A contractor surveys town sewers with its own crews, runs its machines for years and pays for their repairs. It needs a tethered sewer inspection crawler: a wheeled carrier with a pan-and-tilt camera on a lift, and lamps. The crew lowers it down a manhole on ropes, and it must land on its wheels. It drives out on the reel the contractor already owns, and films joints, cracks and side inlets.

Slime, grit and standing water are normal. If the crawler dies in the pipe, the crew must be able to pull it back. A leak must show before it goes down, and the crew must be able to find it from the road. Wheels and camera must come off on site with hand tools. Small wheels for narrower pipes may be ordered later.

The maker is a small machine shop. No single tool may cost more than 3,000 euros, and two fitters do all the assembly.

| Need | Target or limit |
|---|---|
| Volume | 120 a year |
| Build cost | 11,000 euros |
| Pipe bore | 450 mm and up |
| Camera on the pipe's centreline | 600 to 800 mm bore |
| Line of sight | to 120° from straight ahead, all round |
| Reach | 200 m, tether 7 mm thick, 60 g/m |
| Speed | 0.2 m/s |
| Manhole opening | 600 mm |
| Mass | 35 kg |
| Supply | 48 V, 180 W |
| Tether plug | M28 x 1.5 nut, 24 mm sealing bore |
| Sealing | IP68; 1 bar across the hull |
| Tether pull | 2,200 N |
| Recovery line | 1,000 N |
| Each lifting point | 500 N |
| Knocks on the camera | 150 N down, 180 N from ahead |
| Added sensors beside the camera | 0.5 kg |

**Design reasoning**

## What the tether and the pipe ask for

I specify 28.1 kg. Adding up the pieces gives about 31 kg, still to be weighed. I use the lower figure for grip and the higher one for loads.

- **Pull.** Tether drag is 200 m x 0.06 kg/m x 9.81 x 0.5 = 59 N. A 5% slope and 10% rolling resistance add 45 N, so about 105 N.
- **Grip.** 28.1 x 9.81 x 0.5 = 138 N. Grip is scarcer than motor torque, so weight low down is useful.
- **Turning on the spot.** All four tyres skid, so a side needs at most what friction can pass. With friction taken high, at 0.6 instead of 0.5, half the weight and a 110 mm wheel radius, that is 0.6 x 152 x 0.11 = 10.0 N m. Rolling resistance adds 0.1 x 152 x 0.11 = 1.7 N m.
- **Camera height.** The tyres stand on their outer edges, 158 mm from the middle. The centreline lies √(300² − 158²) + 5 = 260 mm above wheel level in a 600 mm pipe, and 373 mm in an 800 mm pipe.

## Three choices that fix the layout

| Choice | Taken | Rejected |
|---|---|---|
| Drive | one motor per side, geared to both wheels | A motor per wheel: when one wheel hangs, the other needs the side's full 10 N m. That means four motors and clutches of the same size. |
| Lift | parallelogram | A mast with 113 mm of travel needs a longer guide than the 100 mm hull can hold. A single arm would tip the camera as it swings. |
| Hull | cast brass | Aluminium: the body holds about 1 litre of metal, so it would be nearly 6 kg lighter, and grip would fall to 110 N. Brass milled from solid starts as a 39 kg block; the cost aim rules that out. |

## Driving four tyres from two motors

Five equal gears, 78 mm apart, span the 312 mm wheelbase on each side. An odd number turns both wheels the same way. The middle axle carries only a cap; a later small wheel can go there.

Each motor gives 5 N m at 60 rpm. A 3:1 bevel pair turns the rear axle at 20 rpm, which is 0.23 m/s on 220 mm tyres. A toothed clutch between them opens without power, so a dead crawler rolls back on its tether.

The wide track costs overhang. The wheel's middle lies 64 mm outside the outer bearing, and the bearings are 21.5 mm apart. With half the weight on one wheel, the outer bearing carries 152 x 85.5/21.5 = 605 N. Sideways scrub of 91 N at the tyre can add 91 x 110/21.5 = 466 N.

## Raising the camera and holding it there

The 258 mm arms swing from 14.5° to 58.5° above level. This takes the camera from 236 to 391 mm above wheel level. A steel worm turns a bronze sector of a 36-tooth wheel.

The worst knock is 150 N down with the lift low: (150 + 38) x 0.25 m, plus 2 N m for the arms, makes 49 N m.

- The worm's thrust is 49/0.0271 = 1.8 kN. Its angular-contact bearings are rated 5 kN static.
- Each square shaft end takes half the torque, about 180 MPa, in hardened steel.
- The parallelogram is nearly flat here, so the rear link pulls with about 1.3 kN. That is the price of folding low.

The worm's lead angle is 5.1°, close to the friction angle of greased bronze. Locking under vibration must be tested.

## Turning the camera

| Axis | Needs | Has |
|---|---|---|
| Drive, each side | 10.0 + 1.7 = 11.7 N m at most, to turn on the spot | 5 x 3 = 15, about 13 after losses; limited to 12.5 for the supply's sake |
| Lift | 3.9 kg x 9.81 x 0.25 + 1.8 = 11.4 N m | 15 rated, 25 at the current limit |
| Rotation ±175° | seal friction, to be measured, plus about 0.05 N m of imbalance with the head turned aside | 0.08 x 44/16 = 0.22 N m |
| Swivel ±135° | the same | 0.22 N m |

Both camera gears slip at 0.8 N m, above the stalled motor's 0.69 N m, so a knock spares the teeth. The rotation bearings are only 15.5 mm apart. A 150 N knock at the swivel puts 150 x 113/15.5 = 1.1 kN on the front one.

## Keeping sewage out

The hull is filled to 1 bar, and an indicator on the roof shows a leak there before the descent. The camera, its cradle and the lamps hold no pressure, so they have M5 ports, on the fork, the turret and both lamp housings. The hand pump in the box draws a vacuum there, and its gauge shows a leak; a plug with a sealing washer then closes the port. Narrow air ways lead past the two slip rings, the wires' plug in the right cheek and the terminal block, and the bonding must leave them open. O-rings seal the covers; lip seals guard the shafts. The bottom cover, 4 mm thick between screw rows 101 mm apart, sees 0.75 x 0.1 x 101²/4² = 48 MPa away from its window. The locating transmitter's coil hangs in a plastic keel below the metal.

## Materials and processes at 120 a year

| Pieces | Material | Process | What it asks of the shape |
|---|---|---|---|
| Body | brass CC754S, nickel-plated | sand casting, milled | one core; the nose room stays as cast |
| Side plates, bottom cover, housings, fork, head | aluminium 6061-T6 | milling | corner radii for the cutter |
| Rims, hub spacers | aluminium 6061-T6 | turning | split rim |
| Spur gears | 16MnCr5 | hobbing, case-hardening | one gear for ten places |
| Axles, lift shaft | stainless 420 | turning, hardening, grinding | plain seal tracks |
| Worm; sector | 42CrMo4; aluminium bronze | turning; milling | throated teeth |
| Lift arms, lifting lugs | stainless 304 | laser cutting | flat outlines |
| Barrel, spindle, stubs, tether socket | stainless 303 | turning | round bodies |
| Cable guard, inner frames | PA12 | nylon powder printing | no tool |

The body's pattern, with its core box, is the one casting tool, still to be priced against the 3,000 euros. Laser cutting and powder printing need no tool. Anodising separates the outer aluminium from the brass; scratched edges can still corrode, so the joints need a sealing compound, still to be chosen.

## Bought parts and cables

Tyres, gear motors, clutches, bevel gears, bearings, seals, camera block, lamps, slip rings and converter are bought.

The tether enters the rear wall. One 5 mm cable leaves the rear block, makes a loop and climbs inside the link's guard to a terminal block on the cradle. The loop stands about 215 mm out behind the hull and can snag; it needs a guide that draws it in, which the model lacks. Two slip rings pass the camera's wires.

## Building it and repairing it

1. Axles and bearings go into the body, then the motor and clutch unit from below.
2. Idlers, side plates and axle seals follow.
3. Rear fittings and the bottom cover close the hull's rear and underside.
4. The top housing, complete with lift drive and board, is plugged in over the hatch and lowered onto dowels.
5. Link, cradle, arms, camera and wheels come last.

On site, one M8 screw frees a wheel and one set screw frees the camera. Screws in the side plates' threaded holes push those plates off the hull.

A timed trial build must show whether two fitters manage 120 a year, and an endurance run in grit how long seals and sector last.

## Check against the brief

| Target | Verdict |
|---|---|
| 450 mm pipe | met: the folded outline fits a 392 mm circle; the camera sits 71 mm above centre |
| Centreline, 600 to 800 mm | met: 236 to 391 mm against 260 to 373 |
| Sight to 120° | met upwards, at ±135°; missed downwards with the lift raised, where the hull blocks the view back, and obliquely downwards even with it low: 45° below level, the line passes 91 mm from the front axle, inside the tyre's 105. Does the buyer accept filming those parts on the approach? |
| Reach 200 m | to be tested: 138 N of grip against about 105 N, with little left for bends |
| 0.2 m/s | met: 0.23 |
| 600 mm manhole | missed when level: 646 mm over camera and tyres, 718 with the tether plug. It must go through nose down at about 60°, where camera to rear tyre spans (380 x 0.5 + 160 x 0.87) + (156 x 0.5 + 110) = 517 mm. With the tyres' edges 158 mm out and 5 mm smaller in radius, that takes a round opening of 512 + 158²/512 = 561 mm. The tether must hold the tail up and level the crawler below the opening, since a rope on the tow eye would foul the plug. |
| Landing on its wheels | to be tested: the lifting eyes lie an estimated 35 mm above the centre of mass |
| 35 kg | met: 28.1 specified, about 31 by addition |
| 48 V, 180 W | met driving straight, which takes under half the drives' rated torque, so about (62 + 40)/0.9 = 113 W; not shown for turning. At rated torque about 165 W would leave the converter, so about 183 W would enter it at 90% efficiency. The drives are therefore limited to 2.5 A each: with 165 - 2 x 2.6 x 24 = 40 W for the rest, 2 x 2.5 x 24 + 40 = 160 W leaves it, of 180 x 0.9 = 162 allowed. That gives 13 x 2.5/2.6 = 12.5 N m against 11.7 for turning. The lift takes up to 0.64 x 24 = 15 W more, so it moves only while the drives stand still. The converter's efficiency and the torque must still be measured; if they fall short, the lamps must go off while it turns |
| Tether plug | met: the nut ends 4 mm behind the socket's flange. The heads of cap screws would reach it without clearance, so the flange's screws are countersunk |
| IP68, 1 bar | to be tested |
| Leak shows beforehand | met for the hull by its indicator, and for camera, cradle and lamps by the pump: the largest room, the camera's, holds under 200 cm³, so 1 cm³ of air a minute raises its pressure by 1,000/200 = 5 mbar a minute, or 25 mbar in five. Missed for the washers under the four plugs, which go back after the reading: self-closing valves must replace them. The sensors' plug and the tests still open, a descent among them, hold up the release |
| Tether 2,200 N | met for a straight pull: 550 N on each of four M4 screws is 63 MPa, and even soft A2 bears 210; to be tested at an angle, where the long plug acts as a lever |
| Recovery 1,000 N | met for a straight pull: M8 eye bolt rated 1.4 kN along its axis; missed at 45°, where it is rated about 0.95 kN. A roller for the pipe's mouth, not drawn yet, must come in the box, and the crew must lead the line round it, so that it pulls straight; the rear wall is too thin for an M10 eye's thread |
| Lifting 500 N | met for a pull straight up: 500/(2 x 5.5 x 4) = 11 MPa at the eye, where 304 yields at about 205, and at most 500 x 40/60 = 333 N, or 23 MPa, on an M5 screw |
| Knocks | not shown at the arms and the sector's keys, the rest to be tested: shaft ends and worm bearings hold as worked above. The arms' square holes see 24,500 x 3/(4 x 5.8 x 4²) = 198 MPa, nearly 304's yield, so the arms need a harder steel. The sector's two keys press on its bronze with 49,000/(2 x 6 x 1.5 x 12) = 227 MPa, and cast phosphor bronze yields at about 150. The sector is therefore made of wrought aluminium bronze, which yields at about 300. But two keys rarely share evenly, and 227/0.75 = 303: square-ended keys must bear over all 16 mm. How the bronze wears against the worm is to be tested |
| 0.5 kg of sensors | met for the lift, whose 11.4 N m includes them, and for fixing: a flat on each side of the camera's socket has two M4 holes. Missed for the plug: the lift cable's eight cores are all taken, so the buyer must first say what supply and signals the sensors need. The model has no plug for them yet |
| Dead recovery; finding from the road | to be tested; finding is missed once the supply is dead, since the transmitter has no battery: it needs its own |
| Wheels and camera off on site | met: one screw each, by hex key |
| Small wheels | prepared for, not designed |
| 11,000 euros | not costed; cast body, laser-cut arms, printed frames and the shared gear serve it |

design.py (build123d, millimetres) builds the pieces and their assembly, and ends with product, the parts list, where each made piece names the folder of its shop programs. Its other words: bodies: what moves as one, the first standing still; joins: how the copies of a body hold; joints: a tree, each at 0 in the pose drawn; stops: copies that meet at the end of a range; loops: pins that close a linkage; couples: gears, screws, belts and cables; rolls: how it runs on the floor; cables: drawn only; order: each copy with the way it comes from, and how far; show: about six seconds of the product at work; along: threaded on before the wire is fixed; yearly: how many are made in a year; spec: the ratings, loads, sizes and flows of such a product; drives: what moves each axis; tools: tool points with their payload. Part 1 of 5:

FILE: design.py
"""Tethered sewer inspection crawler: skid-steered body, parallel lift, pan-and-tilt camera and four lamps."""
import math
from typing import NamedTuple

from build123d import *


# ---------------------------------------------------------------- features
EAST, WEST, BACK, AHEAD, UP, DOWN = (1, 0, 0), (-1, 0, 0), (0, 1, 0), (0, -1, 0), (0, 0, 1), (0, 0, -1)
BOTH = (1, -1)
COARSE = {1.6: 0.35, 2: 0.4, 2.5: 0.45, 3: 0.5, 4: 0.7, 5: 0.8, 6: 1, 8: 1.25}
CLEAR = {1.6: 1.9, 2: 2.4, 2.5: 2.9, 3: 3.4, 4: 4.5, 5: 5.5, 6: 6.6, 8: 9}
COUNTERBORE = {2: 4.3, 3: 6.5, 4: 8, 5: 10}
COUNTERSINK = 2.24  # head diameter of ISO 10642, in thread diameters
LEAD_IN, TIGHT, BOND_GAP = 0.5, 0.01, 0.05  # chamfer; a pressed seat is so much under size; play of a bonded one
CORD, GROOVE_W, GROOVE_DEEP = 2, 2.7, 1.5  # O-rings of the covers
SMALL_CORD, SMALL_GROOVE_W, SMALL_SQUEEZED = 1.5, 2.1, 1.2  # O-rings of camera, lamps and sockets


class Bore(NamedTuple):
    """A hole that starts at a point and runs one way. kind: drill, flat (flat bottom), ream, seat (bored, H7) or tap."""
    at: tuple
    way: tuple
    d: float
    depth: float
    kind: str = "drill"
    through: bool = False
    mouth: float = 0  # diameter of a 90 degree countersink or lead-in
    fine: float = 0  # pitch of a fine thread

    @property
    def pitch(self):
        return self.fine or COARSE[self.d]

    def point(self, depth):
        return tuple(a + w * depth for a, w in zip(self.at, self.way))


def tapped(at, way, d, depth, through=False, fine=0):
    return Bore(at, way, d, depth, "tap", through, 0, fine)


def clearance(at, way, d, depth, sunk=False):
    return Bore(at, way, CLEAR[d], depth, "drill", True, COUNTERSINK * d * sunk)


def counterbored(at, way, d, deep, depth):
    head = Bore(at, way, COUNTERBORE[d], deep, "flat")
    return [head, clearance(head.point(deep), way, d, depth - deep)]


def seat(at, way, d, depth, through=False, lead=LEAD_IN):
    return Bore(at, way, d, depth, "seat", through, d + 2 * lead if lead else 0)


def drill(bores):
    """Cuts the holes into the part that is being built."""
    tools = []
    for b in bores:
        r, sink = b.d / 2, max(b.mouth - b.d, 0) / 2
        steps = [(0, 0), (r + sink, 0), *[(r, sink)] * (sink > 0), (r, b.depth)]
        if b.kind == "tap" and not b.through:
            steps += [(r - b.pitch / 2, b.depth), (r - b.pitch / 2, b.depth + 2 * b.pitch)]
        if b.kind == "ream" and not b.through:
            steps += [(r - 0.1, b.depth), (r - 0.1, b.depth + 0.6)]
        section = Face(Wire.make_polygon([(x, 0, z) for x, z in (*steps, (0, steps[-1][1]))]))
        tools.append(Solid.revolve(section, 360, Axis.Z).moved(Plane(b.at, z_dir=b.way).location))
    add(tools, mode=Mode.SUBTRACT)


def chamfered(points):
    """The corners of an outline; a third number on a point is its chamfer."""
    out = []
    for before, point, after in zip([points[-1], *points], points, [*points[1:], points[0]]):
        if len(point) == 2:
            out.append(point)
            continue
        for other in (before, after):
            share = point[2] / math.dist(point[:2], other[:2])
            out.append((point[0] + (other[0] - point[0]) * share, point[1] + (other[1] - point[1]) * share))
    return out


def turn(profile, axis=Axis.Z, mode=Mode.ADD):
    """Revolves a profile of (diameter, place along the axis[, chamfer]) about Z or Y."""
    with BuildSketch(Plane.XY if axis == Axis.Y else Plane.XZ) as section:
        with BuildLine():
            Polyline(chamfered([(p[0] / 2, *p[1:]) for p in profile]), close=True)
        make_face()
    revolve(section.sketch, axis, mode=mode)


def sleeve(bore, outside, start, end, edge=0):
    corner = (edge,) if edge else ()
    return [(bore, start), (outside, start, *corner), (outside, end, *corner), (bore, end)]


def groove(d, root, start, width):
    return [(d, start), (root, start), (root, start + width), (d, start + width)]


def outline(points):
    with BuildSketch() as shape:
        with BuildLine():
            Polyline(chamfered(points), close=True)
        make_face()
    return shape.sketch


def slab(shape, plane, start, end, mode=Mode.ADD):
    """Extrudes a flat sketch between two heights over a plane."""
    faces = [plane.offset(start).location * f for f in shape.faces()]
    extrude(faces, amount=end - start, dir=plane.z_dir, mode=mode)


def oblong(half, start, end, r=0):
    """A rectangle, symmetric across its first axis, with corner radius r."""
    with BuildSketch() as shape:
        with Locations((0, (start + end) / 2)):
            RectangleRounded(2 * half, end - start, r) if r else Rectangle(2 * half, end - start)
    return shape.sketch


def discs(d, centres):
    with BuildSketch() as shape:
        with Locations(*centres):
            Circle(d / 2)
    return shape.sketch


def polar(r, degrees):
    return r * math.cos(math.radians(degrees)), r * math.sin(math.radians(degrees))


def bolt_circle(d, count, first=45):
    return [polar(d / 2, first + 360 * k / count) for k in range(count)]


def tangent(p, r, q, s, side):
    """The points where a line touches the circles (p, r) and (q, s), left (1) or right (-1) of p to q."""
    way = math.degrees(math.atan2(q[1] - p[1], q[0] - p[0]) + side * math.acos((r - s) / math.dist(p, q)))
    return [(c[0] + polar(size, way)[0], c[1] + polar(size, way)[1]) for c, size in ((p, r), (q, s))]


def flank(module, teeth, backlash):
    """Root, pitch and tip of a 20 degree involute flank: (radius, angle from the tooth's middle in radians)."""
    pitch_r = module * teeth / 2
    base_r = pitch_r * math.cos(math.radians(20))
    involute = lambda r: math.tan(a := math.acos(min(base_r / r, 1))) - a
    half = (math.pi * module / 2 - backlash) / 2 / pitch_r
    return [(r, half + involute(pitch_r) - involute(r)) for r in (pitch_r - 1.25 * module, pitch_r, pitch_r + module)]


def toothed(module, teeth, backlash):
    """The outline of a spur gear, with a tooth on its first axis."""
    side = flank(module, teeth, backlash)
    spot = lambda k, r, a: polar(r, math.degrees(a) + 360 * k / teeth)
    with BuildSketch() as shape:
        with BuildLine():
            for k in range(teeth):
                rising, falling = [spot(k, r, -a) for r, a in side], [spot(k, r, a) for r, a in side[::-1]]
                ThreePointArc(*rising)
                Line(rising[-1], falling[0])
                ThreePointArc(*falling)
                Line(falling[-1], spot(k + 1, side[0][0], -side[0][1]))
        make_face()
    return shape.sketch


def flatted(d, flat, both=False):
    """A round section with a flat (or two) at that distance from its middle, on the first axis."""
    with BuildSketch() as shape:
        Circle(d / 2)
        with Locations(*[(s * (flat + d / 2), 0) for s in BOTH[:1 + both]]):
            Rectangle(d, d, mode=Mode.SUBTRACT)
    return shape.sketch


def double_flat(d, flat, r, play=0):
    """A round section with two flats and corners of radius r, grown by its play."""
    with BuildSketch() as shape:
        add(flatted(d + 2 * play, flat + play, both=True))
        fillet([v for v in shape.vertices() if abs(v.Y) > 1], r + play)
    return shape.sketch


def arc_slot(r, width, middle, half):
    """A slot round the origin, whose ends' centres lie so many degrees to each side of its middle."""
    with BuildSketch() as shape:
        SlotArc(Edge.make_three_point_arc(*[polar(r, middle + s * half) for s in (-1, 0, 1)]), width)
    return shape.sketch


def mill_flats(flat, start, end, angles=(0,)):
    """Cuts flats along Z at that distance from the axis."""
    for angle in angles:
        with Locations(Rot(0, 0, angle) * Pos(flat + 10, 0, (start + end) / 2)):
            Box(20, 40, abs(end - start), mode=Mode.SUBTRACT)


def key_seat(shaft_d, width, depth, length, middle, side=1):
    """Cuts a DIN 6885 key seat along Z, open toward that side of X."""
    with BuildSketch() as slot:
        SlotOverall(length, width, rotation=90)
    slab(slot.sketch.moved(Pos(0, middle)), Plane.YZ, side * (shaft_d / 2 - depth), side * shaft_d, Mode.SUBTRACT)


def keyway(width, top, start, end):
    with Locations((top / 2, 0, (start + end) / 2)):
        Box(top, width, end - start, mode=Mode.SUBTRACT)


PLAN, SIDE_VIEW = Plane.XY, Plane.YZ
END_VIEW = Plane((0, 0, 0), x_dir=EAST, z_dir=BACK)  # heights over it are y; its second axis is -z

# ---------------------------------------------------------------- sizes
# Chassis: origin in the middle of the middle axle; the nose points to -y.
TYRE_D, TYRE_W, TRACK = 220, 68, 270
AXLE_Z = TYRE_D / 2
GEAR_MODULE, GEAR_TEETH, BACKLASH = 1.5, 52, 0.1
GEAR_STEP = GEAR_MODULE * GEAR_TEETH
AXLES_Y, IDLERS_Y = (-2 * GEAR_STEP, 0, 2 * GEAR_STEP), (-GEAR_STEP, GEAR_STEP)
REAR_Y = AXLES_Y[-1]

BODY_HALF, DECK, NOSE_Y, TAIL_Y, NOSE_BEVEL, TAIL_BEVEL, SEAM = 55, 50, -208, 210, 20, 4, 1
BODY_SIDE = [(NOSE_Y, -DECK, NOSE_BEVEL), (TAIL_Y, -DECK, TAIL_BEVEL), (TAIL_Y, DECK, TAIL_BEVEL), (NOSE_Y, DECK, NOSE_BEVEL)]
TROUGH_R, TROUGH_Z, TROUGH_END, TROUGH_BLEND = 41, 60, -82, 8
ROOM_HALF, ROOM_FRONT, ROOM_STEP, ROOM_REAR, ROOM_R = 43.5, -174, -77, 194, 10.5
ROOM_TOP, NOSE_ROOM_TOP, NOSE_WALL, NOSE_FLOOR, CORE_STOCK, CAST_R = 38, 14, 7, -38, 1.5, 3
HATCH_HALF, HATCH_FRONT, HATCH_REAR, HATCH_R = 31, -70, 116, 8.5
GEAR_ROOM_R, GEAR_ROOM_TIP, GEAR_ROOM_FLOOR, BOSS_TOP = 42, 12, 47.5, 52.8
AXLE_BOSS_D, IDLER_BOSS_D, SEAL_LAND = 36, 22, 2.5
PLATE_FACE, PLATE_FLOOR, PLATE_EDGE, HUB_BOSS_D, HUB_BOSS_END = 68, 64.3, 3, 44, 83
COVER_T, COVER_HALF, COVER_R = 4, 54.5, 6
RIB_T, RIB_R = 6, 16  # inside the rear wall, so that the tow eye's hole is blind
LUG_T, LUG_EYE, LUG_EYE_D, LUG_RADII, LUG_FOOT = 4, (-10, 61), 13, (12, 6), (30, 41)  # lifting lugs, over the centre of mass with the lift down

BEARINGS = {"6002": (15, 32, 9), "6902": (15, 28, 7), "6200": (10, 30, 9), "6901": (12, 24, 6), "7901": (12, 24, 6), "6801": (12, 21, 5), "6800": (10, 19, 5)}
END_FLOAT = 0.2  # keeps a stack of rings and hubs from loading its bearings
AXLE_D, AXLE_COLLAR_D, AXLE_START, DRIVE_AXLE_START, AXLE_END = 15, 19, 46, 27, 95
GEAR_X, GEAR_HUB_W, GEAR_W, GEAR_HUB_D, OUTER_BEARING_X = 53, 11, 10, 19, 66.5
GEAR_HOLE_D, GEAR_HOLE_CIRCLE, GEAR_HOLES, GEAR_DISH, GEAR_DISH_R, GEAR_WEB = 18, 46, 6, (26, 66), 0.5, 3.5
AXLE_KEY, GEAR_KEY_L, CROWN_KEY_L, AXLE_KEY_DEEP, AXLE_KEY_TOP = 5, 10, 12, 3, 9.8  # DIN 6885 B: 83 and 69 MPa at 12.5 N m
SMALL_KEY, SMALL_KEY_DEEP, SMALL_KEY_TOP = 4, 2.5, 7.8  # DIN 6885, in the 12 mm shafts
WHEEL_PILOT, WHEEL_FLAT, WHEEL_FLAT_R = 14.8, 6, 2.5
AXLE_SEAL, LIFT_SEAL, ROLL_SEAL, SWIVEL_SEAL, SEAL_ROOM = (15, 26, 7), (12, 22, 7), (15, 24, 5), (12, 19, 4), 0.3
GLANDS = {12: (14, 19, 6), 8: (11, 14, 5)}  # by thread: spanner size, height, length of thread
WASHER_T, WASHER_SQUEEZED = 1, 0.8  # sealing washers
IDLER_PIN_D, IDLER_PIN_L, IDLER_PIN_X, IDLER_BUSH_L = 12, 24, 46, 10  # held at both ends
IDLER_BUSH_BORE = 12.05  # a sizing mandrel opens the bush to this once it is pressed into its gear
IDLER_CAP_D, IDLER_CAP_END, SLIDE_FIT = 20, 73, 0.02  # the side plate's bosses over the pins; play of a seat that goes together by hand
BEVEL_MODULE, PINION_TEETH, CROWN_TEETH, BEVEL_FACE = 1.5, 15, 45, 10
CROWN_FRONT, CROWN_BACK = 31, 43
MOTOR_X, MOTOR_FACE, CLUTCH_CASE_Y, CLUTCH_CASE_END = 21.5, 52, 58, 110
CASE_LOW, CASE_HIGH, CASE_PLAY = -24, 20, 0.1
COIL_D, COIL_END, CLUTCH_JOINT, CLUTCH_ROOM_END, PINION_BEARING_Y, PINION_END = 34, 73, 78, 86, 92, 131
PINION_SHAFT_D, PINION_PIN, PINION_PIN_Y, RETAINER = 10, (2.5, 16), 115.5, (6.4, 18, 1.6)
CLUTCH_SHAFT_D, CLUTCH_HUB_D, CLUTCH_KEY_L = 12, 20, 10  # DIN 6885 B: 56 MPa at 5 N m


class GearMotor(NamedTuple):
    d: float
    gearbox: float
    can: float
    encoder: float
    boss: float
    shaft: float
    flat: float
    circle: float
    screw: float


DRIVE_MOTOR = GearMotor(d=42, gearbox=50, can=67, encoder=0, boss=25, shaft=22, flat=16, circle=32, screw=4)
LIFT_MOTOR = GearMotor(d=36, gearbox=39.5, can=57, encoder=14, boss=22, shaft=20, flat=15, circle=28, screw=3)
MOTOR_SHAFT_D, MOTOR_FLAT, MOTOR_BOSS_H, MOTOR_THREAD = 8, 3, 2.5, 7

# Wheel: along the axle from the middle of the body.
RIM_D, BEAD_D, RIM_HALF, FLANGE_T, DISH_D, DISH_FLOOR = 124, 100, 24, 6, 90, 132
RIM_JOINT, RIM_SPIGOT, WHEEL_BOLT_CIRCLE = 127, 124, 36
SPACER_D, SPACER_START, SPACER_PILOT, SPACER_CUP_D, SPACER_CUP_END, SPACER_WEB = 58, 69.5, 52, 46, 84, 6
CAP_D = 30
LUGS, LUG_GAP, TREAD_DEEP, CARCASS = 48, 4, 3.5, 7
VALVE_D, VALVE_R, VALVE_X, VALVE_SLOT = 7, 38, 136.5, 10
WHEEL_X = TRACK / 2

# Top housing and rear block
TOP_HALF, TOP_Z, TOP_FLAT_HALF, TOP_EAVE, TOP_REAR = 47, 90, 34, 83, 123
TOP_SIDE = [(TROUGH_END, DECK), (TOP_REAR, DECK), (TOP_REAR, TOP_Z, 22), (-60, TOP_Z), (TROUGH_END, 81)]
BOARD_ROOM_REAR, BOARD_ROOM_TOP, BOARD_Z, BOARD_BOSS_D = 52, 82, 78, 9
BOARD_T, MAIN_BOARD, MAIN_BOARD_Y, MAIN_BOARD_HOLES = 1.6, (58, 112), -8, (36, 94)
INDICATOR, RELIEF_VALVE = (-22, -35), (24, 31)
SOCKET_ROW, DRIVE_BRIDGE_Y = 24.5, 6  # the main board's sockets, at x and y of the chassis
MAIN_SOCKETS = {"supply": (SOCKET_ROW - 1.5, 18), "left motor": (SOCKET_ROW, DRIVE_BRIDGE_Y), "lower limit": (SOCKET_ROW, -13), "upper limit": (SOCKET_ROW, -22.5), "left clutch": (SOCKET_ROW, -31),
                "tether": (SOCKET_ROW, -41), "lift motor": (0, -46), "sonde": (-SOCKET_ROW, 27), "inclinometer": (-SOCKET_ROW, 18), "right motor": (-SOCKET_ROW, DRIVE_BRIDGE_Y),
                "right clutch": (-SOCKET_ROW, -28), "lift cable": (-SOCKET_ROW, -42)}
GAP_PAD = (40, 14, 5)  # leads the drive bridges' heat into the roof
BLOCK_HALF, BLOCK_TOP, BLOCK_FRONT, BLOCK_EDGE, CLEVIS_HALF, CLEVIS_END = 54, 102, 152, 9, 18.2, 205
BLOCK_SIDE = [(BLOCK_FRONT, DECK), (TAIL_Y, DECK), (TAIL_Y, BLOCK_TOP, 13), (BLOCK_FRONT, BLOCK_TOP, 19)]
LIFT_GLAND = (-34, 184)
SOCKET_Z, SOCKET_BORE, SOCKET_FLANGE_D, SOCKET_CIRCLE, SOCKET_THREAD, SOCKET_L, INSERT_D = 16, 22, 50, 38, 28, 26, 16
SOCKET_NOSE_D, SOCKET_NOSE_START, SOCKET_SEAL_Z = 24, 18, 21  # the plug seals on this nose
EYE_Z, FILL_VALVE = -26, (30, -18)
NOSE_UNITS_Y, NOSE_UNITS_X, UNIT_FOOT = {"converter": -108, "inclinometer": -141}, 31, 3
SONDE, SONDE_H, SONDE_WINDOW, SONDE_SCREW_Y, SONDE_FOOT = (-23, -125), 14, (18, 56), 33, (12, 38, 10)
SONDE_KEEL = 12  # holds the coil under the hull, clear of the metal

# Lift: a parallelogram, drawn raised.
ARM_PIVOT, LINK_PIVOT, LIFT_LENGTH, LIFT_ANGLE, LIFT_SWING = (86, 70), (190, 67), 258, 58.5, 44
OVERRUN = 1  # degrees from each limit switch to its stop
LIFT_REACH = polar(LIFT_LENGTH, 180 - LIFT_ANGLE)
ARM_X, ARM_T, ARM_KNEE, ARM_RADII, ARM_SQUARE = 53.5, 6, (-26, 78), (13, 10, 15), 9
PIN_D, BUSH_D, BUSH_L, BUSH_FLANGE, PIN_L, PIN_SCREW_X = 8, 10, 7.5, (15, 1), 50, 21.6
LINK_HALF, LINK_RADII = 17, (13, 10)
LINK_FRONT, LINK_BACK = [(-41, 24), (-44, 80), (-62, 104), (-87, 158)], [(0, 55)]
LINK_WINDOW, LINK_WINDOW_D = (-25, 64), 22
GUARD_HALF, GUARD_WALL = 23, 3
GUARD_SIDE = [(-102, 213), (-119, 214), (-121, 203), (-89, 161), (-66, 105), (-30, 59), (15, 51), (19, 58)]
GUARD_SCREWS = [(-105, 190), (-53, 103)]
GUARD_INLET = 0.68  # share of the guard's back, from the top
LIFT_SHAFT_D, LIFT_BEARING_X, LIFT_SPACER_D, COLLAR_D, COLLAR_PLAY = 12, 34, 14.5, 26, 0.1
LIFT_KEY_L = 16  # DIN 6885 A
WORM_MODULE, SECTOR_TEETH, WORM_D, SECTOR_W, SECTOR_HUB_R, SECTOR_FIRST_GAP, SECTOR_GAP_COUNT = 1.5, 36, 17, 16, 11.5, -75, 9
WORM_ANGLE = math.degrees(math.asin(WORM_MODULE / WORM_D))
WORM_LEAD = math.pi * WORM_MODULE / math.cos(math.radians(WORM_ANGLE))
SECTOR_R = WORM_LEAD * SECTOR_TEETH / 2 / math.pi
WORM_Z = ARM_PIVOT[1] - SECTOR_R - WORM_D / 2
SECTOR_STOP_R, SECTOR_BLEND = 21.5, 3.2
SECTOR_SLOTS, SLOT_R = [(55, 116, ARM_PIVOT[1]), (66, 105, 82.5)], 4.2  # from y, to y, up to z; the first one's roof is the lift's two stops
LIFT_MOTOR_FACE, BRACKET_Y, BRACKET_END, BRACKET_HALF, BRACKET_LOW = 47, 51, 115, 28, 21.3
WINDOW_HALF, WINDOW_Y, WAIST_HALF, WAIST_Y = 9, (58, 109.5), 18, (69, 102.5)
WORM_SHIM = (20, 23.9, 0.2)  # picked from 0.1 to 0.4, to take the end float out of the worm's bearings
WORM_THREAD_Y, WORM_SCREW_Y, WORM_BEARINGS_Y = (74, 98), 62, (BRACKET_Y + WORM_SHIM[2], 107)
SWITCHES_Y, SWITCH_Z, SWITCH_GAP = {"upper limit": 94.5, "lower limit": 75}, 46.5, 0.3  # the sector's edges uncover them at the ends of travel

# Cradle and camera: origin on the camera's axis, y as in the chassis.
CAMERA_Z = 281  # over the axles
YOKE_PIVOT = (ARM_PIVOT[0] + LIFT_REACH[0], ARM_PIVOT[1] + LIFT_REACH[1] - CAMERA_Z)
TAIL_PIVOT = (LINK_PIVOT[0] + LIFT_REACH[0], LINK_PIVOT[1] + LIFT_REACH[1] - CAMERA_Z)
TUBE_D, TUBE_FRONT, TUBE_REAR, TUBE_SEAT_D, TUBE_FLOOR, TUBE_CIRCLE = 60, -112, -20, 58, -42, 42
LAMP_COLLAR_D, LAMP_Y, LAMP_REAR, LAMP_X, LAMP_Z, LAMP_R, LAMP_EDGE = 76, -100, -78, 20.5, 54, 21, 1
LAMP_THREAD, LAMP_POCKET, LAMP_SCREW = 33, 12, (13, -83)
BEZEL_D, BEZEL_L, LAMP_APERTURE, LAMP_GLASS = 40, 12, 25, (28, 3)
LAMP_MODULE_D, LAMP_FOOT_D, LAMP_PILOT, LAMP_WIRE_ROOM = 26, 14, (8, 2), 7
YOKE_W, YOKE_RING_D, YOKE_HALF, YOKE_BAR, YOKE_BLEND = 20, 66, 52.3, (-1, 21), 5.5
TAIL_SPIGOT, TAIL_BORE, TAIL_BORE_END, TAIL_END, TAIL_FLAT, LUG_R, LUG_HALF = (36, 5), 28, 30, 40, 24, 10, 25
TURRET_HALF, TURRET_Y, TURRET_TOP, TURRET_PORT_Z, TURRET_ROOM_D, TURRET_PORT_X = 15, (0, 38), 46, 35, 20, 7
SPLICE_D, SPLICE_H, SPLICE_DEEP = 18, 10, 8  # the terminal block stands in the tail, under the turret
TEST_PLUG, TEST_DRILL, LAMP_PORT_X, FORK_PORT_Z, AIR_WAY_D = ("ISO7380", 5, 6), 3, 31, 35, 1.2  # ports for a hand pump; the air ways pass the bonded slip rings
SENSOR_FLAT, SENSOR_SCREWS_Y = 36, (-95, -83)  # for added sensors, on both sides of the camera
BARREL_D, BARREL_FRONT, BARREL_WALL_END, BARREL_REAR, BARREL_BORE, BARREL_MOUTH = 50, -121, -105, -45, 43, 44
PLUG_D, MATING_Y, LOCK_Y = 30, -30, -68
INSERT_FLANGE, INSERT_L, PEG_D, PEG_R, VENT_D, VENT_R = (24, 1.5), 13, 2, 10.5, 2, 13.2  # a peg clocks each contact insert
PLUG_END, PLUG_FLOOR = MATING_Y - INSERT_FLANGE[1], MATING_Y + INSERT_FLANGE[1]
GUIDE_PIN, GUIDE_Y, GUIDE_DEEP, GUIDE_FLARE = (3, 6), -106, 1.5, 6  # pin in the socket and slot in the barrel: they meet 50 before the seals
CAP_SCREW_Y, CAP_STEP, CAP_FRONT, CAP_FLANGE_D, CAP_ROOMS = -49.2, -52, -57, 46.5, (37, 26)
BARREL_NOSE_D, BARREL_NOSE_Y, NOSE_PLAY = 30, -133, 1  # reaches into the fork
SPINDLE_D, SPINDLE_BORE, SPINDLE_Y, SPINDLE_LOCK_Y = 10, 6.6, (-154, -99), -141
SLIP_RING, SLIP_ROTOR, SLIP_ROTOR_FLAT, SLIP_ROTOR_GRIP = (6.5, 12.5), (4.5, 6), 1.75, 2  # one in the spindle, one in the right stub axle
ROTATION, SWIVEL = 175, 135  # each way
ROLL_STOP_R, ROLL_STOP_PIN, ROLL_STOP_DEEP, SWIVEL_STOP_R, SWIVEL_STOP_W, SWIVEL_STOP_DEEP = 22, (2, 8), 2.2, 14, 3.4, 2
CAMERA_MODULE, CAMERA_TEETH, CAMERA_PINION_TEETH, CAMERA_GEAR_W, CAMERA_HUB = 0.5, 44, 16, 3, (13.2, 1.5)
SLIP_BAND_D, SLIP_BAND_L = 11.5, 4  # tolerance ring in each camera gear
CAMERA_GEAR_STEP = CAMERA_MODULE * (CAMERA_TEETH + CAMERA_PINION_TEETH) / 2
MICRO_W, MICRO_H, MICRO_L, MICRO_SHAFT, MICRO_SCREWS, MICRO_WALL = 12, 10, 32, (3, 5), 9, 1.5
ROLL_BEARINGS_Y, ROLL_MOTOR_Y, CAMERA_BOARD_Y, CAMERA_BOARD_D = (-127.5, -112), -99.5, -65, 41
BARREL_FRAME_SCREWS, CAMERA_BOARD_SCREWS = [(s * 8, -14.5) for s in BOTH], [(s * 16, 0) for s in BOTH]
FORK_D, FORK_REAR, FORK_TAPER_Y, FORK_THROAT, SWIVEL_Y, FORK_TIP_R = 81, -122, -146, -166, -222, 22
FORK_GAP_HALF, FORK_THROAT_R, CHEEK_FLAT, CHEEK_FLAT_Y, WIRE_Y = 29.5, 8.5, 37.5, -150, -158
CHEEK_COVER_R, CHEEK_COVER_T, CHEEK_CAP_T, CHEEK_COVER_EDGE = 15, 3, 4, 0.8
CHEEK_SCREWS = [(y, s * 11) for y in (-157, -182, -207) for s in BOTH]
BAY_W, BAY_END, BAY_LAND, BAY_PLUG, BAY_PLUG_Y = 9, -155, 2.2, (14, 8.4, 3.6), -188  # wire bay in the right cheek, and the plug between the slip rings
STUB_D, STUB_FLANGE_D, STUB_FLAT, STUB_FLANGE_T, STUB_RING_D, CHANNEL_W = 12, 20, 8, 4, 15.8, 5
STUB_FLANGE_R, DRIVE_END_D, DRIVE_END_FLAT, SWIVEL_GEAR_X = 2.2, 8, 3, 14
HEAD_D, HEAD_HALF, HEAD_FRONT, HEAD_REAR, HEAD_BEVEL, HEAD_BEZEL_T = 68, 29, -38, 38, 14, 5  # y from the swivel axis
WINDOW, WINDOW_FLOAT, APERTURE, BEZEL_SCREW_CIRCLE = (54, 3), 0.2, 50, 61.5
HEAD_MOUTH, HEAD_BORE, HEAD_STEP, HEAD_FLOOR, HEAD_ROOM_HALF, HEAD_BEARING_X = 46.6, 46, -30, 30, 19, 20
LED_BOARD_D, LED_CIRCLE, LED_STEP, LED_BOARD_Y, LENS_D, LED_SCREW_Z = 45, 41, 17, -33.5, 22, 15.5
CAMERA_SOCKETS = {"plug": (0, -15.5), "rotation motor": (0, 8), "head": (0, 15)}  # x and z
HEAD_SOCKETS = {"slip ring": (-15.5, -5.5), "swivel motor": (-15.5, 5.5), "camera": (15.5, 0)}  # on the light ring's back
BLOCK_CAMERA, BLOCK_CAMERA_Y, SWIVEL_MOTOR_X = 26, (-18, 4), 13.5
HEAD_FRAME_SCREWS, HEAD_FRAME_Y = [(s * 9, s * 17) for s in BOTH], (8, 23)
SHIM_T = 0.3  # picked from 0.1 to 0.5, to set the swivel gears' backlash

# ---------------------------------------------------------------- chassis
def other_side(bores):
    """The same holes in the right half, which is the left one turned over about Y."""
    flip = lambda p: (-p[0], p[1], -p[2])
    return [*bores, *[b._replace(at=flip(b.at), way=flip(b.way)) for b in bores]]


PLATE_SCREWS = [*[(k * GEAR_STEP / 2, s * 41) for k in (-3, -1, 1, 3) for s in BOTH], *[(y, s * 35) for y in (-192, 198) for s in BOTH]]
PLATE_DOWELS = [(s * 1.5 * GEAR_STEP, s * 33.5) for s in BOTH]
PLATE_SCREW_DEEP = 4.5
JACK_HOLES = [(s * LUG_FOOT[0], t * LUG_FOOT[1]) for s in BOTH for t in BOTH]  # push the plate off; the upper two hold the lifting lug
CASE_SCREWS = [(y, s * 16) for y in (68, 100) for s in BOTH]
CASE_PINS, CASE_PIN_X = [(62, -10.5), (106, 10.5)], 39  # dowels that set the bevel pinions to their wheels
COVER_SCREWS = [*[(s * 50.5, t * y) for y in (24, 102, 180) for s in BOTH for t in BOTH], (0, -182), (0, 201)]
TOP_SCREWS, TOP_SCREW_Z = [(s * 41, y) for y in range(-68, 109, 44) for s in BOTH], 69
TOP_DOWELS = [(41, 42), (-41, -46)]
BLOCK_SCREWS, BLOCK_SCREW_Z = [(s * x, y) for x, y in ((27, 166), (38, 201)) for s in BOTH], 69
SOCKET_SCREWS = bolt_circle(SOCKET_CIRCLE, 4)
UNIT_SCREWS = [(s * NOSE_UNITS_X, y) for y in NOSE_UNITS_Y.values() for s in BOTH]
REAR_WALL = TAIL_Y - ROOM_REAR

BODY_BORES = [
    *other_side([
        *[seat((BOSS_TOP, y, 0), WEST, BEARINGS["6902"][1] - TIGHT, BOSS_TOP - AXLE_START) for y in AXLES_Y],
        *[Bore((AXLE_START, y, 0), WEST, 23, AXLE_START - ROOM_HALF + CORE_STOCK, "flat", True) for y in AXLES_Y],
        *[seat((BOSS_TOP, y, 0), WEST, IDLER_PIN_D - 2 * TIGHT, BOSS_TOP - IDLER_PIN_X) for y in IDLERS_Y],
        *[tapped((BODY_HALF, y, z), WEST, 4, 6.8) for y, z in PLATE_SCREWS],
        *[Bore((BODY_HALF, y, z), WEST, 4 - TIGHT, 6, "ream") for y, z in PLATE_DOWELS],
        *[Bore((GEAR_ROOM_FLOOR, y, z), WEST, 4 - TIGHT, GEAR_ROOM_FLOOR - ROOM_HALF, "ream", True) for y, z in CASE_PINS],
        *[clearance((GEAR_ROOM_FLOOR, y, z), WEST, 4, GEAR_ROOM_FLOOR - ROOM_HALF) for y, z in CASE_SCREWS]]),
    *[tapped((x, y, -DECK), UP, 4, 7.5) for x, y in COVER_SCREWS],
    *[tapped((x, y, NOSE_ROOM_TOP), UP, 3, 7) for x, y in UNIT_SCREWS],
    *[tapped((x, y, DECK), DOWN, 4, 7.5) for x, y in TOP_SCREWS],
    *[Bore((x, y, DECK), DOWN, 4 - TIGHT, 6, "ream") for x, y in TOP_DOWELS],
    *[tapped((x, y, DECK), DOWN, 5, 7.5) for x, y in BLOCK_SCREWS],
    Bore((*LIFT_GLAND, DECK), DOWN, 9, DECK - ROOM_TOP, through=True),
    Bore((0, TAIL_Y, SOCKET_Z), AHEAD, SOCKET_BORE, REAR_WALL + RIB_T, "ream", True, SOCKET_BORE + 2),
    *[tapped((x, TAIL_Y, SOCKET_Z + z), AHEAD, 4, 7.5) for x, z in SOCKET_SCREWS],
    tapped((0, TAIL_Y, EYE_Z), AHEAD, 8, 15.5),
    tapped((FILL_VALVE[0], TAIL_Y, FILL_VALVE[1]), AHEAD, 8, REAR_WALL + 1, True, 1),
]


def gear_room(grow=0):
    """The outline round the five gears of one side."""
    with BuildSketch() as room:
        with Locations(*[(y, 0) for y in AXLES_Y + IDLERS_Y]):
            Circle(GEAR_ROOM_R + grow)
        fillet([v for v in room.vertices() if abs(v.Y) > 1], GEAR_ROOM_TIP - grow)
    return room.sketch


def motor_room(grow=0):
    return oblong(ROOM_HALF + grow, ROOM_FRONT - grow, ROOM_REAR + grow, ROOM_R + grow)


def ribbed_room(front, grow=0):
    """The motor room from there to the rear wall, with the wall's rib."""
    with BuildSketch() as room:
        add(oblong(ROOM_HALF + grow, front - grow, ROOM_REAR + grow, ROOM_R + grow))
        with Locations((0, ROOM_REAR - RIB_T + RIB_R)):
            Circle(RIB_R - grow, mode=Mode.SUBTRACT)
        fillet([v for v in room.vertices() if 1 < abs(v.X) < RIB_R - grow], ROOM_R + grow)
    return room.sketch


def hatch(grow=0):
    return oblong(HATCH_HALF + grow, HATCH_FRONT - grow, HATCH_REAR + grow, HATCH_R + grow)


def seal_groove(opening, plane, start, end, land=SEAL_LAND, width=GROOVE_W):
    """Cuts the O-ring groove that runs round an opening."""
    outer, inner = (opening(land + s * width / 2).face().outer_wire() for s in BOTH)
    slab(Face(outer, [inner]), plane, start, end, Mode.SUBTRACT)


def nose_hollow():
    """The cored room in the nose, which stays as cast."""
    front, rear, top, half = NOSE_Y + NOSE_WALL, ROOM_FRONT + 2 * ROOM_R, NOSE_ROOM_TOP - CORE_STOCK, ROOM_HALF - CORE_STOCK
    with BuildPart() as hollow:
        slab(outline([(front, NOSE_FLOOR, 11), (rear, NOSE_FLOOR), (rear, top), (front, top)]), SIDE_VIEW, -half, half)
        fillet(hollow.edges(), CAST_R)
    return hollow.part


def make_body():
    with BuildPart() as trough:
        with Locations(Location((0, NOSE_Y, TROUGH_Z), (90, 0, 0))):
            Cylinder(TROUGH_R, 2 * (TROUGH_END - NOSE_Y))
        fillet(trough.edges().sort_by(Axis.Y)[-1], TROUGH_BLEND)
    with BuildPart() as body:
        slab(outline(BODY_SIDE), SIDE_VIEW, -BODY_HALF, BODY_HALF)
        chamfer([e for f in body.faces().filter_by(Axis.X) for e in f.edges()], SEAM)
        add(trough.part, mode=Mode.SUBTRACT)  # takes the lower lamps when the lift is down
        slab(ribbed_room(ROOM_FRONT), PLAN, -DECK, NOSE_ROOM_TOP, Mode.SUBTRACT)
        slab(ribbed_room(ROOM_STEP), PLAN, NOSE_ROOM_TOP, ROOM_TOP, Mode.SUBTRACT)
        slab(hatch(), PLAN, ROOM_TOP, DECK, Mode.SUBTRACT)
        add(nose_hollow(), mode=Mode.SUBTRACT)
        for s in BOTH:
            slab(gear_room(), SIDE_VIEW, s * GEAR_ROOM_FLOOR, s * BODY_HALF, Mode.SUBTRACT)
            slab(discs(AXLE_BOSS_D, [(y, 0) for y in AXLES_Y]), SIDE_VIEW, s * GEAR_ROOM_FLOOR, s * BOSS_TOP)
            slab(discs(IDLER_BOSS_D, [(y, 0) for y in IDLERS_Y]), SIDE_VIEW, s * GEAR_ROOM_FLOOR, s * BOSS_TOP)
        drill(BODY_BORES)
    return body.part


OUTER_BEARING_END = OUTER_BEARING_X + BEARINGS["6002"][2]
SIDE_PLATE_BORES = [
    *[seat((PLATE_FLOOR, y, 0), EAST, BEARINGS["6002"][1] + SLIDE_FIT, OUTER_BEARING_END - PLATE_FLOOR) for y in AXLES_Y],
    *[seat((OUTER_BEARING_END, y, 0), EAST, AXLE_SEAL[1], HUB_BOSS_END - OUTER_BEARING_END, True, 0) for y in AXLES_Y],
    *[seat((PLATE_FLOOR, y, 0), EAST, IDLER_PIN_D + SLIDE_FIT, IDLER_PIN_X + IDLER_PIN_L + 0.5 - PLATE_FLOOR) for y in IDLERS_Y],
    *[Bore((BODY_HALF, y, z), EAST, 4.05, 6.5, "ream") for y, z in PLATE_DOWELS],
    *[tapped((PLATE_FACE, y, z), WEST, 5, PLATE_FACE - BODY_HALF, True) for y, z in JACK_HOLES],
    *[b for y, z in PLATE_SCREWS for b in counterbored((PLATE_FACE, y, z), WEST, 4, PLATE_SCREW_DEEP, PLATE_FACE - BODY_HALF)],
]


def make_side_plate():
    with BuildPart() as plate:
        slab(outline(BODY_SIDE), SIDE_VIEW, BODY_HALF, PLATE_FACE)
        chamfer(plate.faces().sort_by(Axis.X)[-1].edges(), PLATE_EDGE)
        chamfer(plate.faces().sort_by(Axis.X)[0].edges(), SEAM)
        slab(discs(HUB_BOSS_D, [(y, 0) for y in AXLES_Y]), SIDE_VIEW, PLATE_FACE, HUB_BOSS_END)
        slab(discs(IDLER_CAP_D, [(y, 0) for y in IDLERS_Y]), SIDE_VIEW, PLATE_FACE, IDLER_CAP_END)
        slab(gear_room(), SIDE_VIEW, BODY_HALF, PLATE_FLOOR, Mode.SUBTRACT)
        seal_groove(gear_room, SIDE_VIEW, BODY_HALF, BODY_HALF + GROOVE_DEEP)
        drill(SIDE_PLATE_BORES)
    return plate.part


LUG_SCREWS = [(y, z) for y, z in JACK_HOLES if z > 0]


def make_lifting_lug():  # takes one leg of the lowering sling
    corners = [(LUG_SCREWS[1], LUG_RADII[1]), (LUG_EYE, LUG_RADII[0]), (LUG_SCREWS[0], LUG_RADII[1])]
    with BuildPart() as lug:
        with BuildSketch():
            add(outline([p for one, other in zip(corners, [*corners[1:], corners[0]]) for p in tangent(*one, *other, 1)][::-1]))
            for centre, r in corners:
                add(discs(2 * r, [centre]))
            add(discs(LUG_EYE_D, [LUG_EYE]) + discs(CLEAR[5], LUG_SCREWS), mode=Mode.SUBTRACT)
        extrude(amount=LUG_T)
    return lug.part


SONDE_SCREWS = [(SONDE[0], SONDE[1] + s * SONDE_SCREW_Y) for s in BOTH]
BOTTOM_COVER_BORES = [clearance((x, y, -DECK), DOWN, d, COVER_T) for d, spots in ((4, COVER_SCREWS), (3, SONDE_SCREWS)) for x, y in spots]


def sonde_window(grow=0):
    """The opening through which the sonde's keel stands out of the hull."""
    return oblong(SONDE_WINDOW[0] / 2 + grow, -SONDE_WINDOW[1] / 2 - grow, SONDE_WINDOW[1] / 2 + grow, 5 + grow)


def make_bottom_cover():
    with BuildPart() as cover:
        slab(oblong(COVER_HALF, NOSE_Y + NOSE_BEVEL, TAIL_Y - TAIL_BEVEL, COVER_R), PLAN, -DECK - COVER_T, -DECK)
        seal_groove(motor_room, PLAN, -DECK - GROOVE_DEEP, -DECK)
        slab(sonde_window().moved(Pos(*SONDE)), PLAN, -DECK - COVER_T, -DECK, Mode.SUBTRACT)
        drill(BOTTOM_COVER_BORES)
    return cover.part


MAIN_BOARD_SCREWS = [(s * MAIN_BOARD_HOLES[0] / 2, MAIN_BOARD_Y + t * MAIN_BOARD_HOLES[1] / 2) for s in BOTH for t in (-1, 0, 1)]
BRACKET_SCREWS, BRACKET_SCREW_Z = [(s * 21, y) for y in (63.5, 108.5) for s in BOTH], 37
BRACKET_DOWELS = [(s * 13.5, ARM_PIVOT[0]) for s in BOTH]
LIFT_SEAL_X = TOP_HALF - LIFT_SEAL[2] - SEAL_ROOM
TOP_HOUSING_BORES = [
    *[b for x, y in TOP_SCREWS for b in counterbored((x, y, TOP_Z), DOWN, 4, TOP_Z - TOP_SCREW_Z, TOP_Z - DECK)],
    *[Bore((x, y, DECK), UP, 4.05, 6.5, "ream") for x, y in TOP_DOWELS],
    *[tapped((x, y, BOARD_Z), UP, 3, 6) for x, y in MAIN_BOARD_SCREWS],
    *[tapped((x, y, DECK), UP, 4, 8.5) for x, y in BRACKET_SCREWS],
    *[Bore((x, y, DECK), UP, 3.05, 5.5, "ream") for x, y in BRACKET_DOWELS],
    *[tapped((*spot, TOP_Z), DOWN, 10, TOP_Z - BOARD_ROOM_TOP, True, 1) for spot in (INDICATOR, RELIEF_VALVE)],
    *[seat((s * TOP_HALF, *ARM_PIVOT), (-s, 0, 0), LIFT_SEAL[1], TOP_HALF - LIFT_SEAL_X) for s in BOTH],
    seat((LIFT_SEAL_X, *ARM_PIVOT), WEST, BEARINGS["6801"][1] - TIGHT, 2 * LIFT_SEAL_X, True, 0),
]


def make_top_housing():
    gable = [(-TOP_HALF, -DECK), (TOP_HALF, -DECK), (TOP_HALF, -TOP_EAVE), (TOP_FLAT_HALF, -TOP_Z), (-TOP_FLAT_HALF, -TOP_Z), (-TOP_HALF, -TOP_EAVE)]
    with BuildPart() as top:
        slab(outline(TOP_SIDE), SIDE_VIEW, -TOP_HALF, TOP_HALF)
        slab(outline(gable), END_VIEW, TROUGH_END, TOP_REAR, Mode.INTERSECT)
        slab(oblong(HATCH_HALF, HATCH_FRONT, BOARD_ROOM_REAR, HATCH_R), PLAN, DECK, BOARD_ROOM_TOP, Mode.SUBTRACT)
        slab(discs(BOARD_BOSS_D, MAIN_BOARD_SCREWS), PLAN, BOARD_Z, BOARD_ROOM_TOP)
        for start, end, high in SECTOR_SLOTS:
            slab(oblong(SECTOR_W / 2 + 0.2, start, end, SLOT_R), PLAN, DECK, high, Mode.SUBTRACT)
        seal_groove(hatch, PLAN, DECK, DECK + GROOVE_DEEP)
        drill(TOP_HOUSING_BORES)
    return top.part


GLAND_THREAD, PIN_SCREW_DEEP = 8, 9
REAR_BLOCK_BORES = [
    *[b for x, y in BLOCK_SCREWS for b in counterbored((x, y, BLOCK_TOP), DOWN, 5, BLOCK_TOP - BLOCK_SCREW_Z, BLOCK_TOP - DECK)],
    tapped((*LIFT_GLAND, BLOCK_TOP), DOWN, 12, GLAND_THREAD + 2, fine=1.5),
    Bore((*LIFT_GLAND, DECK), UP, 15, SMALL_SQUEEZED, "flat"),
    Bore((*LIFT_GLAND, DECK + SMALL_SQUEEZED), UP, 8, BLOCK_TOP - DECK - GLAND_THREAD, through=True),
    Bore((BLOCK_HALF, *LINK_PIVOT), WEST, 9, BLOCK_HALF - PIN_L / 2 - 2, "flat"),
    Bore((PIN_L / 2 + 2, *LINK_PIVOT), WEST, PIN_D + 0.02, PIN_L + 2, "ream"),
    Bore((PIN_SCREW_X, TAIL_Y, LINK_PIVOT[1]), AHEAD, CLEAR[4], PIN_SCREW_DEEP, "flat"),
    tapped((PIN_SCREW_X, TAIL_Y - PIN_SCREW_DEEP, LINK_PIVOT[1]), AHEAD, 4, TAIL_Y - PIN_SCREW_DEEP - LINK_PIVOT[0] - 3, True),
]


def make_rear_block():
    end = [(-BLOCK_HALF, -DECK), (BLOCK_HALF, -DECK), (BLOCK_HALF, -BLOCK_TOP, BLOCK_EDGE), (-BLOCK_HALF, -BLOCK_TOP, BLOCK_EDGE)]
    with BuildPart() as block:
        slab(outline(BLOCK_SIDE), SIDE_VIEW, -BLOCK_HALF, BLOCK_HALF)
        slab(outline(end), END_VIEW, BLOCK_FRONT, TAIL_Y, Mode.INTERSECT)
        slab(oblong(CLEVIS_HALF, BLOCK_FRONT, CLEVIS_END), PLAN, DECK, BLOCK_TOP, Mode.SUBTRACT)
        drill(REAR_BLOCK_BORES)
    return block.part


SOCKET_FLANGE_T, SOCKET_SPIGOT = 4, 10
TETHER_SOCKET = [(INSERT_D, -SOCKET_SPIGOT), (SOCKET_BORE - 0.05, -SOCKET_SPIGOT, LEAD_IN), *groove(SOCKET_BORE - 0.05, SOCKET_BORE - 2 * SMALL_SQUEEZED, -7, SMALL_GROOVE_W),
                 (SOCKET_BORE - 0.05, 0), (SOCKET_FLANGE_D, 0), (SOCKET_FLANGE_D, SOCKET_FLANGE_T, LEAD_IN), (SOCKET_THREAD, SOCKET_FLANGE_T),
                 (SOCKET_THREAD, SOCKET_NOSE_START, 1), (SOCKET_NOSE_D - 0.05, SOCKET_NOSE_START), *groove(SOCKET_NOSE_D - 0.05, SOCKET_NOSE_D - 2 * SMALL_SQUEEZED, SOCKET_SEAL_Z, SMALL_GROOVE_W),
                 (SOCKET_NOSE_D - 0.05, SOCKET_L, LEAD_IN), (INSERT_D, SOCKET_L, LEAD_IN)]
TETHER_SOCKET_BORES = [clearance((x, y, SOCKET_FLANGE_T), DOWN, 4, SOCKET_FLANGE_T, sunk=True) for x, y in SOCKET_SCREWS]


def make_tether_socket():  # M28 x 1.5 for the plug's nut
    with BuildPart() as socket:
        turn(TETHER_SOCKET)
        drill(TETHER_SOCKET_BORES)
    return socket.part


# ---------------------------------------------------------------- wheel drives
CASE_HALF = ROOM_HALF - CASE_PLAY / 2
CASE_END_SCREWS, CASE_DOWELS = [(0, 12), (0, -15)], [(s * 38, -19) for s in BOTH]
CLUTCH_LEAD_Y, LEAD_SLOT_W = 66, 5  # each coil slides in with its lead in a slot
LEAD_SLOT_END, LEAD_SLOT_TOP = CLUTCH_LEAD_Y + LEAD_SLOT_W / 2, LEAD_SLOT_W - COIL_D / 2
CLUTCH_HOUSING_BORES = [
    *[b for s in BOTH for b in (
        seat((s * MOTOR_X, CLUTCH_CASE_Y, 0), BACK, COIL_D + BOND_GAP, COIL_END - CLUTCH_CASE_Y),
        Bore((s * MOTOR_X, COIL_END, 0), BACK, COIL_D - 2, CLUTCH_ROOM_END - COIL_END, "flat"),
        Bore((s * MOTOR_X, CLUTCH_ROOM_END, 0), BACK, 25, PINION_BEARING_Y - CLUTCH_ROOM_END, "flat", True),
        seat((s * MOTOR_X, CLUTCH_CASE_END, 0), AHEAD, BEARINGS["6200"][1] - TIGHT, CLUTCH_CASE_END - PINION_BEARING_Y))],
    *[tapped((x, CLUTCH_CASE_Y, z), BACK, 4, 8) for x, z in CASE_END_SCREWS],
    tapped((0, CLUTCH_CASE_END, 0), AHEAD, 6, 12),  # for the washer that keeps both pairs of bearings in
    *[Bore((x, CLUTCH_CASE_Y, z), BACK, 3 - TIGHT, 4, "ream") for x, z in CASE_DOWELS],
    *other_side([tapped((CASE_HALF, y, z), WEST, 4, 7.2) for y, z in CASE_SCREWS]),
    *other_side([Bore((CASE_HALF, y, z), WEST, 4.05, 5, "ream") for y, z in CASE_PINS]),
]


def make_clutch_housing():
    with BuildPart() as housing:
        slab(oblong(CASE_HALF, -CASE_HIGH, -CASE_LOW, 2), END_VIEW, CLUTCH_CASE_Y, CLUTCH_CASE_END)
        drill(CLUTCH_HOUSING_BORES)
        for s in BOTH:
            slab(oblong(LEAD_SLOT_W / 2, CLUTCH_CASE_Y, LEAD_SLOT_END).moved(Pos(s * MOTOR_X, 0)), PLAN, CASE_LOW, LEAD_SLOT_TOP, Mode.SUBTRACT)
    return housing.part


DRIVE_MOTOR_SCREWS = [(s * MOTOR_X + x, z) for s in BOTH for x, z in bolt_circle(DRIVE_MOTOR.circle, 4)]
MOTOR_PLATE_T = CLUTCH_CASE_Y - MOTOR_FACE
MOTOR_PLATE_BORES = [
    *[seat((s * MOTOR_X, CLUTCH_CASE_Y, 0), AHEAD, DRIVE_MOTOR.boss + 0.05, MOTOR_PLATE_T, True, 0) for s in BOTH],
    *[clearance((x, CLUTCH_CASE_Y, z), AHEAD, 4, MOTOR_PLATE_T, sunk=True) for x, z in DRIVE_MOTOR_SCREWS],
    *[clearance((x, CLUTCH_CASE_Y, z), AHEAD, 4, MOTOR_PLATE_T) for x, z in CASE_END_SCREWS],
    *[Bore((x, CLUTCH_CASE_Y, z), AHEAD, 3.05, MOTOR_PLATE_T, "ream", True) for x, z in CASE_DOWELS],
]


def make_motor_plate():
    with BuildPart() as plate:
        slab(oblong(CASE_HALF - 0.5, -CASE_HIGH, -CASE_LOW, 2), END_VIEW, MOTOR_FACE, CLUTCH_CASE_Y)
        drill(MOTOR_PLATE_BORES)
    return plate.part


PINION_COLLAR_D, PINION_COLLAR_Y, PINION_JOURNAL_D, PINION_STEP_Y = 14, PINION_BEARING_Y - 1.5, BEARINGS["6200"][0] + TIGHT, CLUTCH_CASE_END - END_FLOAT
PINION_START = CLUTCH_JOINT + 0.5
CLUTCH_KEY_Y = PINION_START + CLUTCH_KEY_L / 2

PINION_SHAFT = [(0, PINION_START), (CLUTCH_SHAFT_D, PINION_START, LEAD_IN), (CLUTCH_SHAFT_D, PINION_COLLAR_Y), (PINION_COLLAR_D, PINION_COLLAR_Y), (PINION_COLLAR_D, PINION_BEARING_Y),
                (PINION_JOURNAL_D, PINION_BEARING_Y), (PINION_JOURNAL_D, PINION_STEP_Y), (PINION_SHAFT_D, PINION_STEP_Y), (PINION_SHAFT_D, PINION_END, LEAD_IN), (0, PINION_END)]
PINION_SHAFT_BORES = [Bore((PINION_SHAFT_D / 2, 0, PINION_PIN_Y), WEST, PINION_PIN[0], PINION_SHAFT_D, through=True)]


def make_pinion_shaft():
    with BuildPart() as shaft:
        turn(PINION_SHAFT)
        key_seat(CLUTCH_SHAFT_D, SMALL_KEY, SMALL_KEY_DEEP, CLUTCH_KEY_L + SMALL_KEY, CLUTCH_KEY_Y)
        drill(PINION_SHAFT_BORES)
    return shaft.part


GEAR_END, GEAR_MIDDLE = GEAR_X + GEAR_HUB_W + END_FLOAT, GEAR_X + GEAR_HUB_W / 2
AXLE_OUTER = [(AXLE_D, GEAR_END), (AXLE_COLLAR_D, GEAR_END), (AXLE_COLLAR_D, OUTER_BEARING_X), (AXLE_D, OUTER_BEARING_X), (AXLE_D, AXLE_END, 1), (0, AXLE_END)]
AXLE = [(0, AXLE_START), (AXLE_D, AXLE_START, LEAD_IN), *AXLE_OUTER]
DRIVE_AXLE = [(0, DRIVE_AXLE_START), (AXLE_D, DRIVE_AXLE_START, LEAD_IN), *groove(AXLE_D, 14.3, CROWN_FRONT - 1.1, 1.1), *AXLE_OUTER]  # DIN 471 groove
AXLE_BORES = [tapped((0, 0, AXLE_END), DOWN, 8, 16.5)]
GEAR_KEY, CROWN_KEY = (GEAR_KEY_L, GEAR_X + GEAR_KEY_L / 2), (CROWN_KEY_L, (CROWN_FRONT + CROWN_BACK) / 2)  # length, middle


def wheel_drive(play=0):
    """The section of the axle's end: a pilot with two flats."""
    return double_flat(WHEEL_PILOT, WHEEL_FLAT, WHEEL_FLAT_R, play)


def axle(profile, keys):
    with BuildPart() as shaft:
        turn(profile)
        for length, middle in keys:
            key_seat(AXLE_D, AXLE_KEY, AXLE_KEY_DEEP, length + AXLE_KEY, middle)
        slab(discs(2 * AXLE_D, [(0, 0)]) - wheel_drive(), PLAN, SPACER_CUP_END - 0.5, AXLE_END, Mode.SUBTRACT)
        drill(AXLE_BORES)
    return shaft.part


def make_axle():  # hardened for its lip seal
    return axle(AXLE, [GEAR_KEY])


def make_drive_axle():
    return axle(DRIVE_AXLE, [GEAR_KEY, CROWN_KEY])


GEAR_TIP_D = GEAR_MODULE * (GEAR_TEETH + 2)
SPUR_GEAR = [(AXLE_D, -GEAR_HUB_W / 2), (GEAR_HUB_D, -GEAR_HUB_W / 2), (GEAR_HUB_D, -GEAR_W / 2), (GEAR_TIP_D, -GEAR_W / 2),
             (GEAR_TIP_D, GEAR_W / 2), (GEAR_HUB_D, GEAR_W / 2), (GEAR_HUB_D, GEAR_HUB_W / 2), (AXLE_D, GEAR_HUB_W / 2)]
SPUR_GEAR_BORES = [Bore((x, y, GEAR_WEB - GEAR_W / 2), DOWN, GEAR_HOLE_D, GEAR_WEB, through=True) for x, y in bolt_circle(GEAR_HOLE_CIRCLE, GEAR_HOLES, 30)]


def make_spur_gear():
    with BuildPart() as gear:
        slab(toothed(GEAR_MODULE, GEAR_TEETH, BACKLASH), PLAN, -GEAR_W / 2, GEAR_W / 2)
        Cylinder(GEAR_HUB_D / 2, GEAR_HUB_W)
        turn(sleeve(*GEAR_DISH, GEAR_WEB - GEAR_W / 2, GEAR_W), mode=Mode.SUBTRACT)
        fillet(gear.edges().filter_by(GeomType.CIRCLE).filter_by_position(Axis.Z, GEAR_WEB - GEAR_W / 2 - 0.1, 0), GEAR_DISH_R)
        Hole(AXLE_D / 2)
        keyway(AXLE_KEY, AXLE_KEY_TOP, -GEAR_HUB_W, GEAR_HUB_W)
        drill(SPUR_GEAR_BORES)
    return gear.part


# ---------------------------------------------------------------- wheels
RIM_IN, RIM_OUT = WHEEL_X - RIM_HALF - FLANGE_T, WHEEL_X + RIM_HALF + FLANGE_T
WHEEL_BOLTS = bolt_circle(WHEEL_BOLT_CIRCLE, 4)
HUB_SPACER = [(0, SPACER_CUP_END), (SPACER_CUP_D, SPACER_CUP_END), (SPACER_CUP_D, SPACER_START, LEAD_IN), (SPACER_D, SPACER_START, 1), (SPACER_D, RIM_IN),
              (SPACER_PILOT - 0.05, RIM_IN), (SPACER_PILOT - 0.05, RIM_SPIGOT, LEAD_IN), (0, RIM_SPIGOT)]
HUB_SPACER_BORES = [Bore((0, 0, RIM_SPIGOT), DOWN, 18, RIM_SPIGOT - AXLE_END - SPACER_WEB, "flat"), clearance((0, 0, AXLE_END + SPACER_WEB), DOWN, 8, SPACER_WEB),
                    *[tapped((x, y, RIM_SPIGOT), DOWN, 6, 14) for x, y in WHEEL_BOLTS]]


def axle_pocket():
    """Cuts the pocket that takes the axle's pilot and its two flats."""
    slab(wheel_drive(0.03), PLAN, SPACER_CUP_END, AXLE_END, Mode.SUBTRACT)


def make_hub_spacer():
    with BuildPart() as spacer:
        turn(HUB_SPACER)
        axle_pocket()
        drill(HUB_SPACER_BORES)
    return spacer.part


AXLE_CAP = [(0, SPACER_CUP_END), (CAP_D, SPACER_CUP_END, LEAD_IN), (CAP_D, AXLE_END + SPACER_WEB, 3), (0, AXLE_END + SPACER_WEB)]
AXLE_CAP_BORES = [clearance((0, 0, AXLE_END + SPACER_WEB), DOWN, 8, SPACER_WEB, sunk=True)]


def make_axle_cap():  # guards the middle axle, which takes a wheel only in the small set
    with BuildPart() as cap:
        turn(AXLE_CAP)
        axle_pocket()
        drill(AXLE_CAP_BORES)
    return cap.part
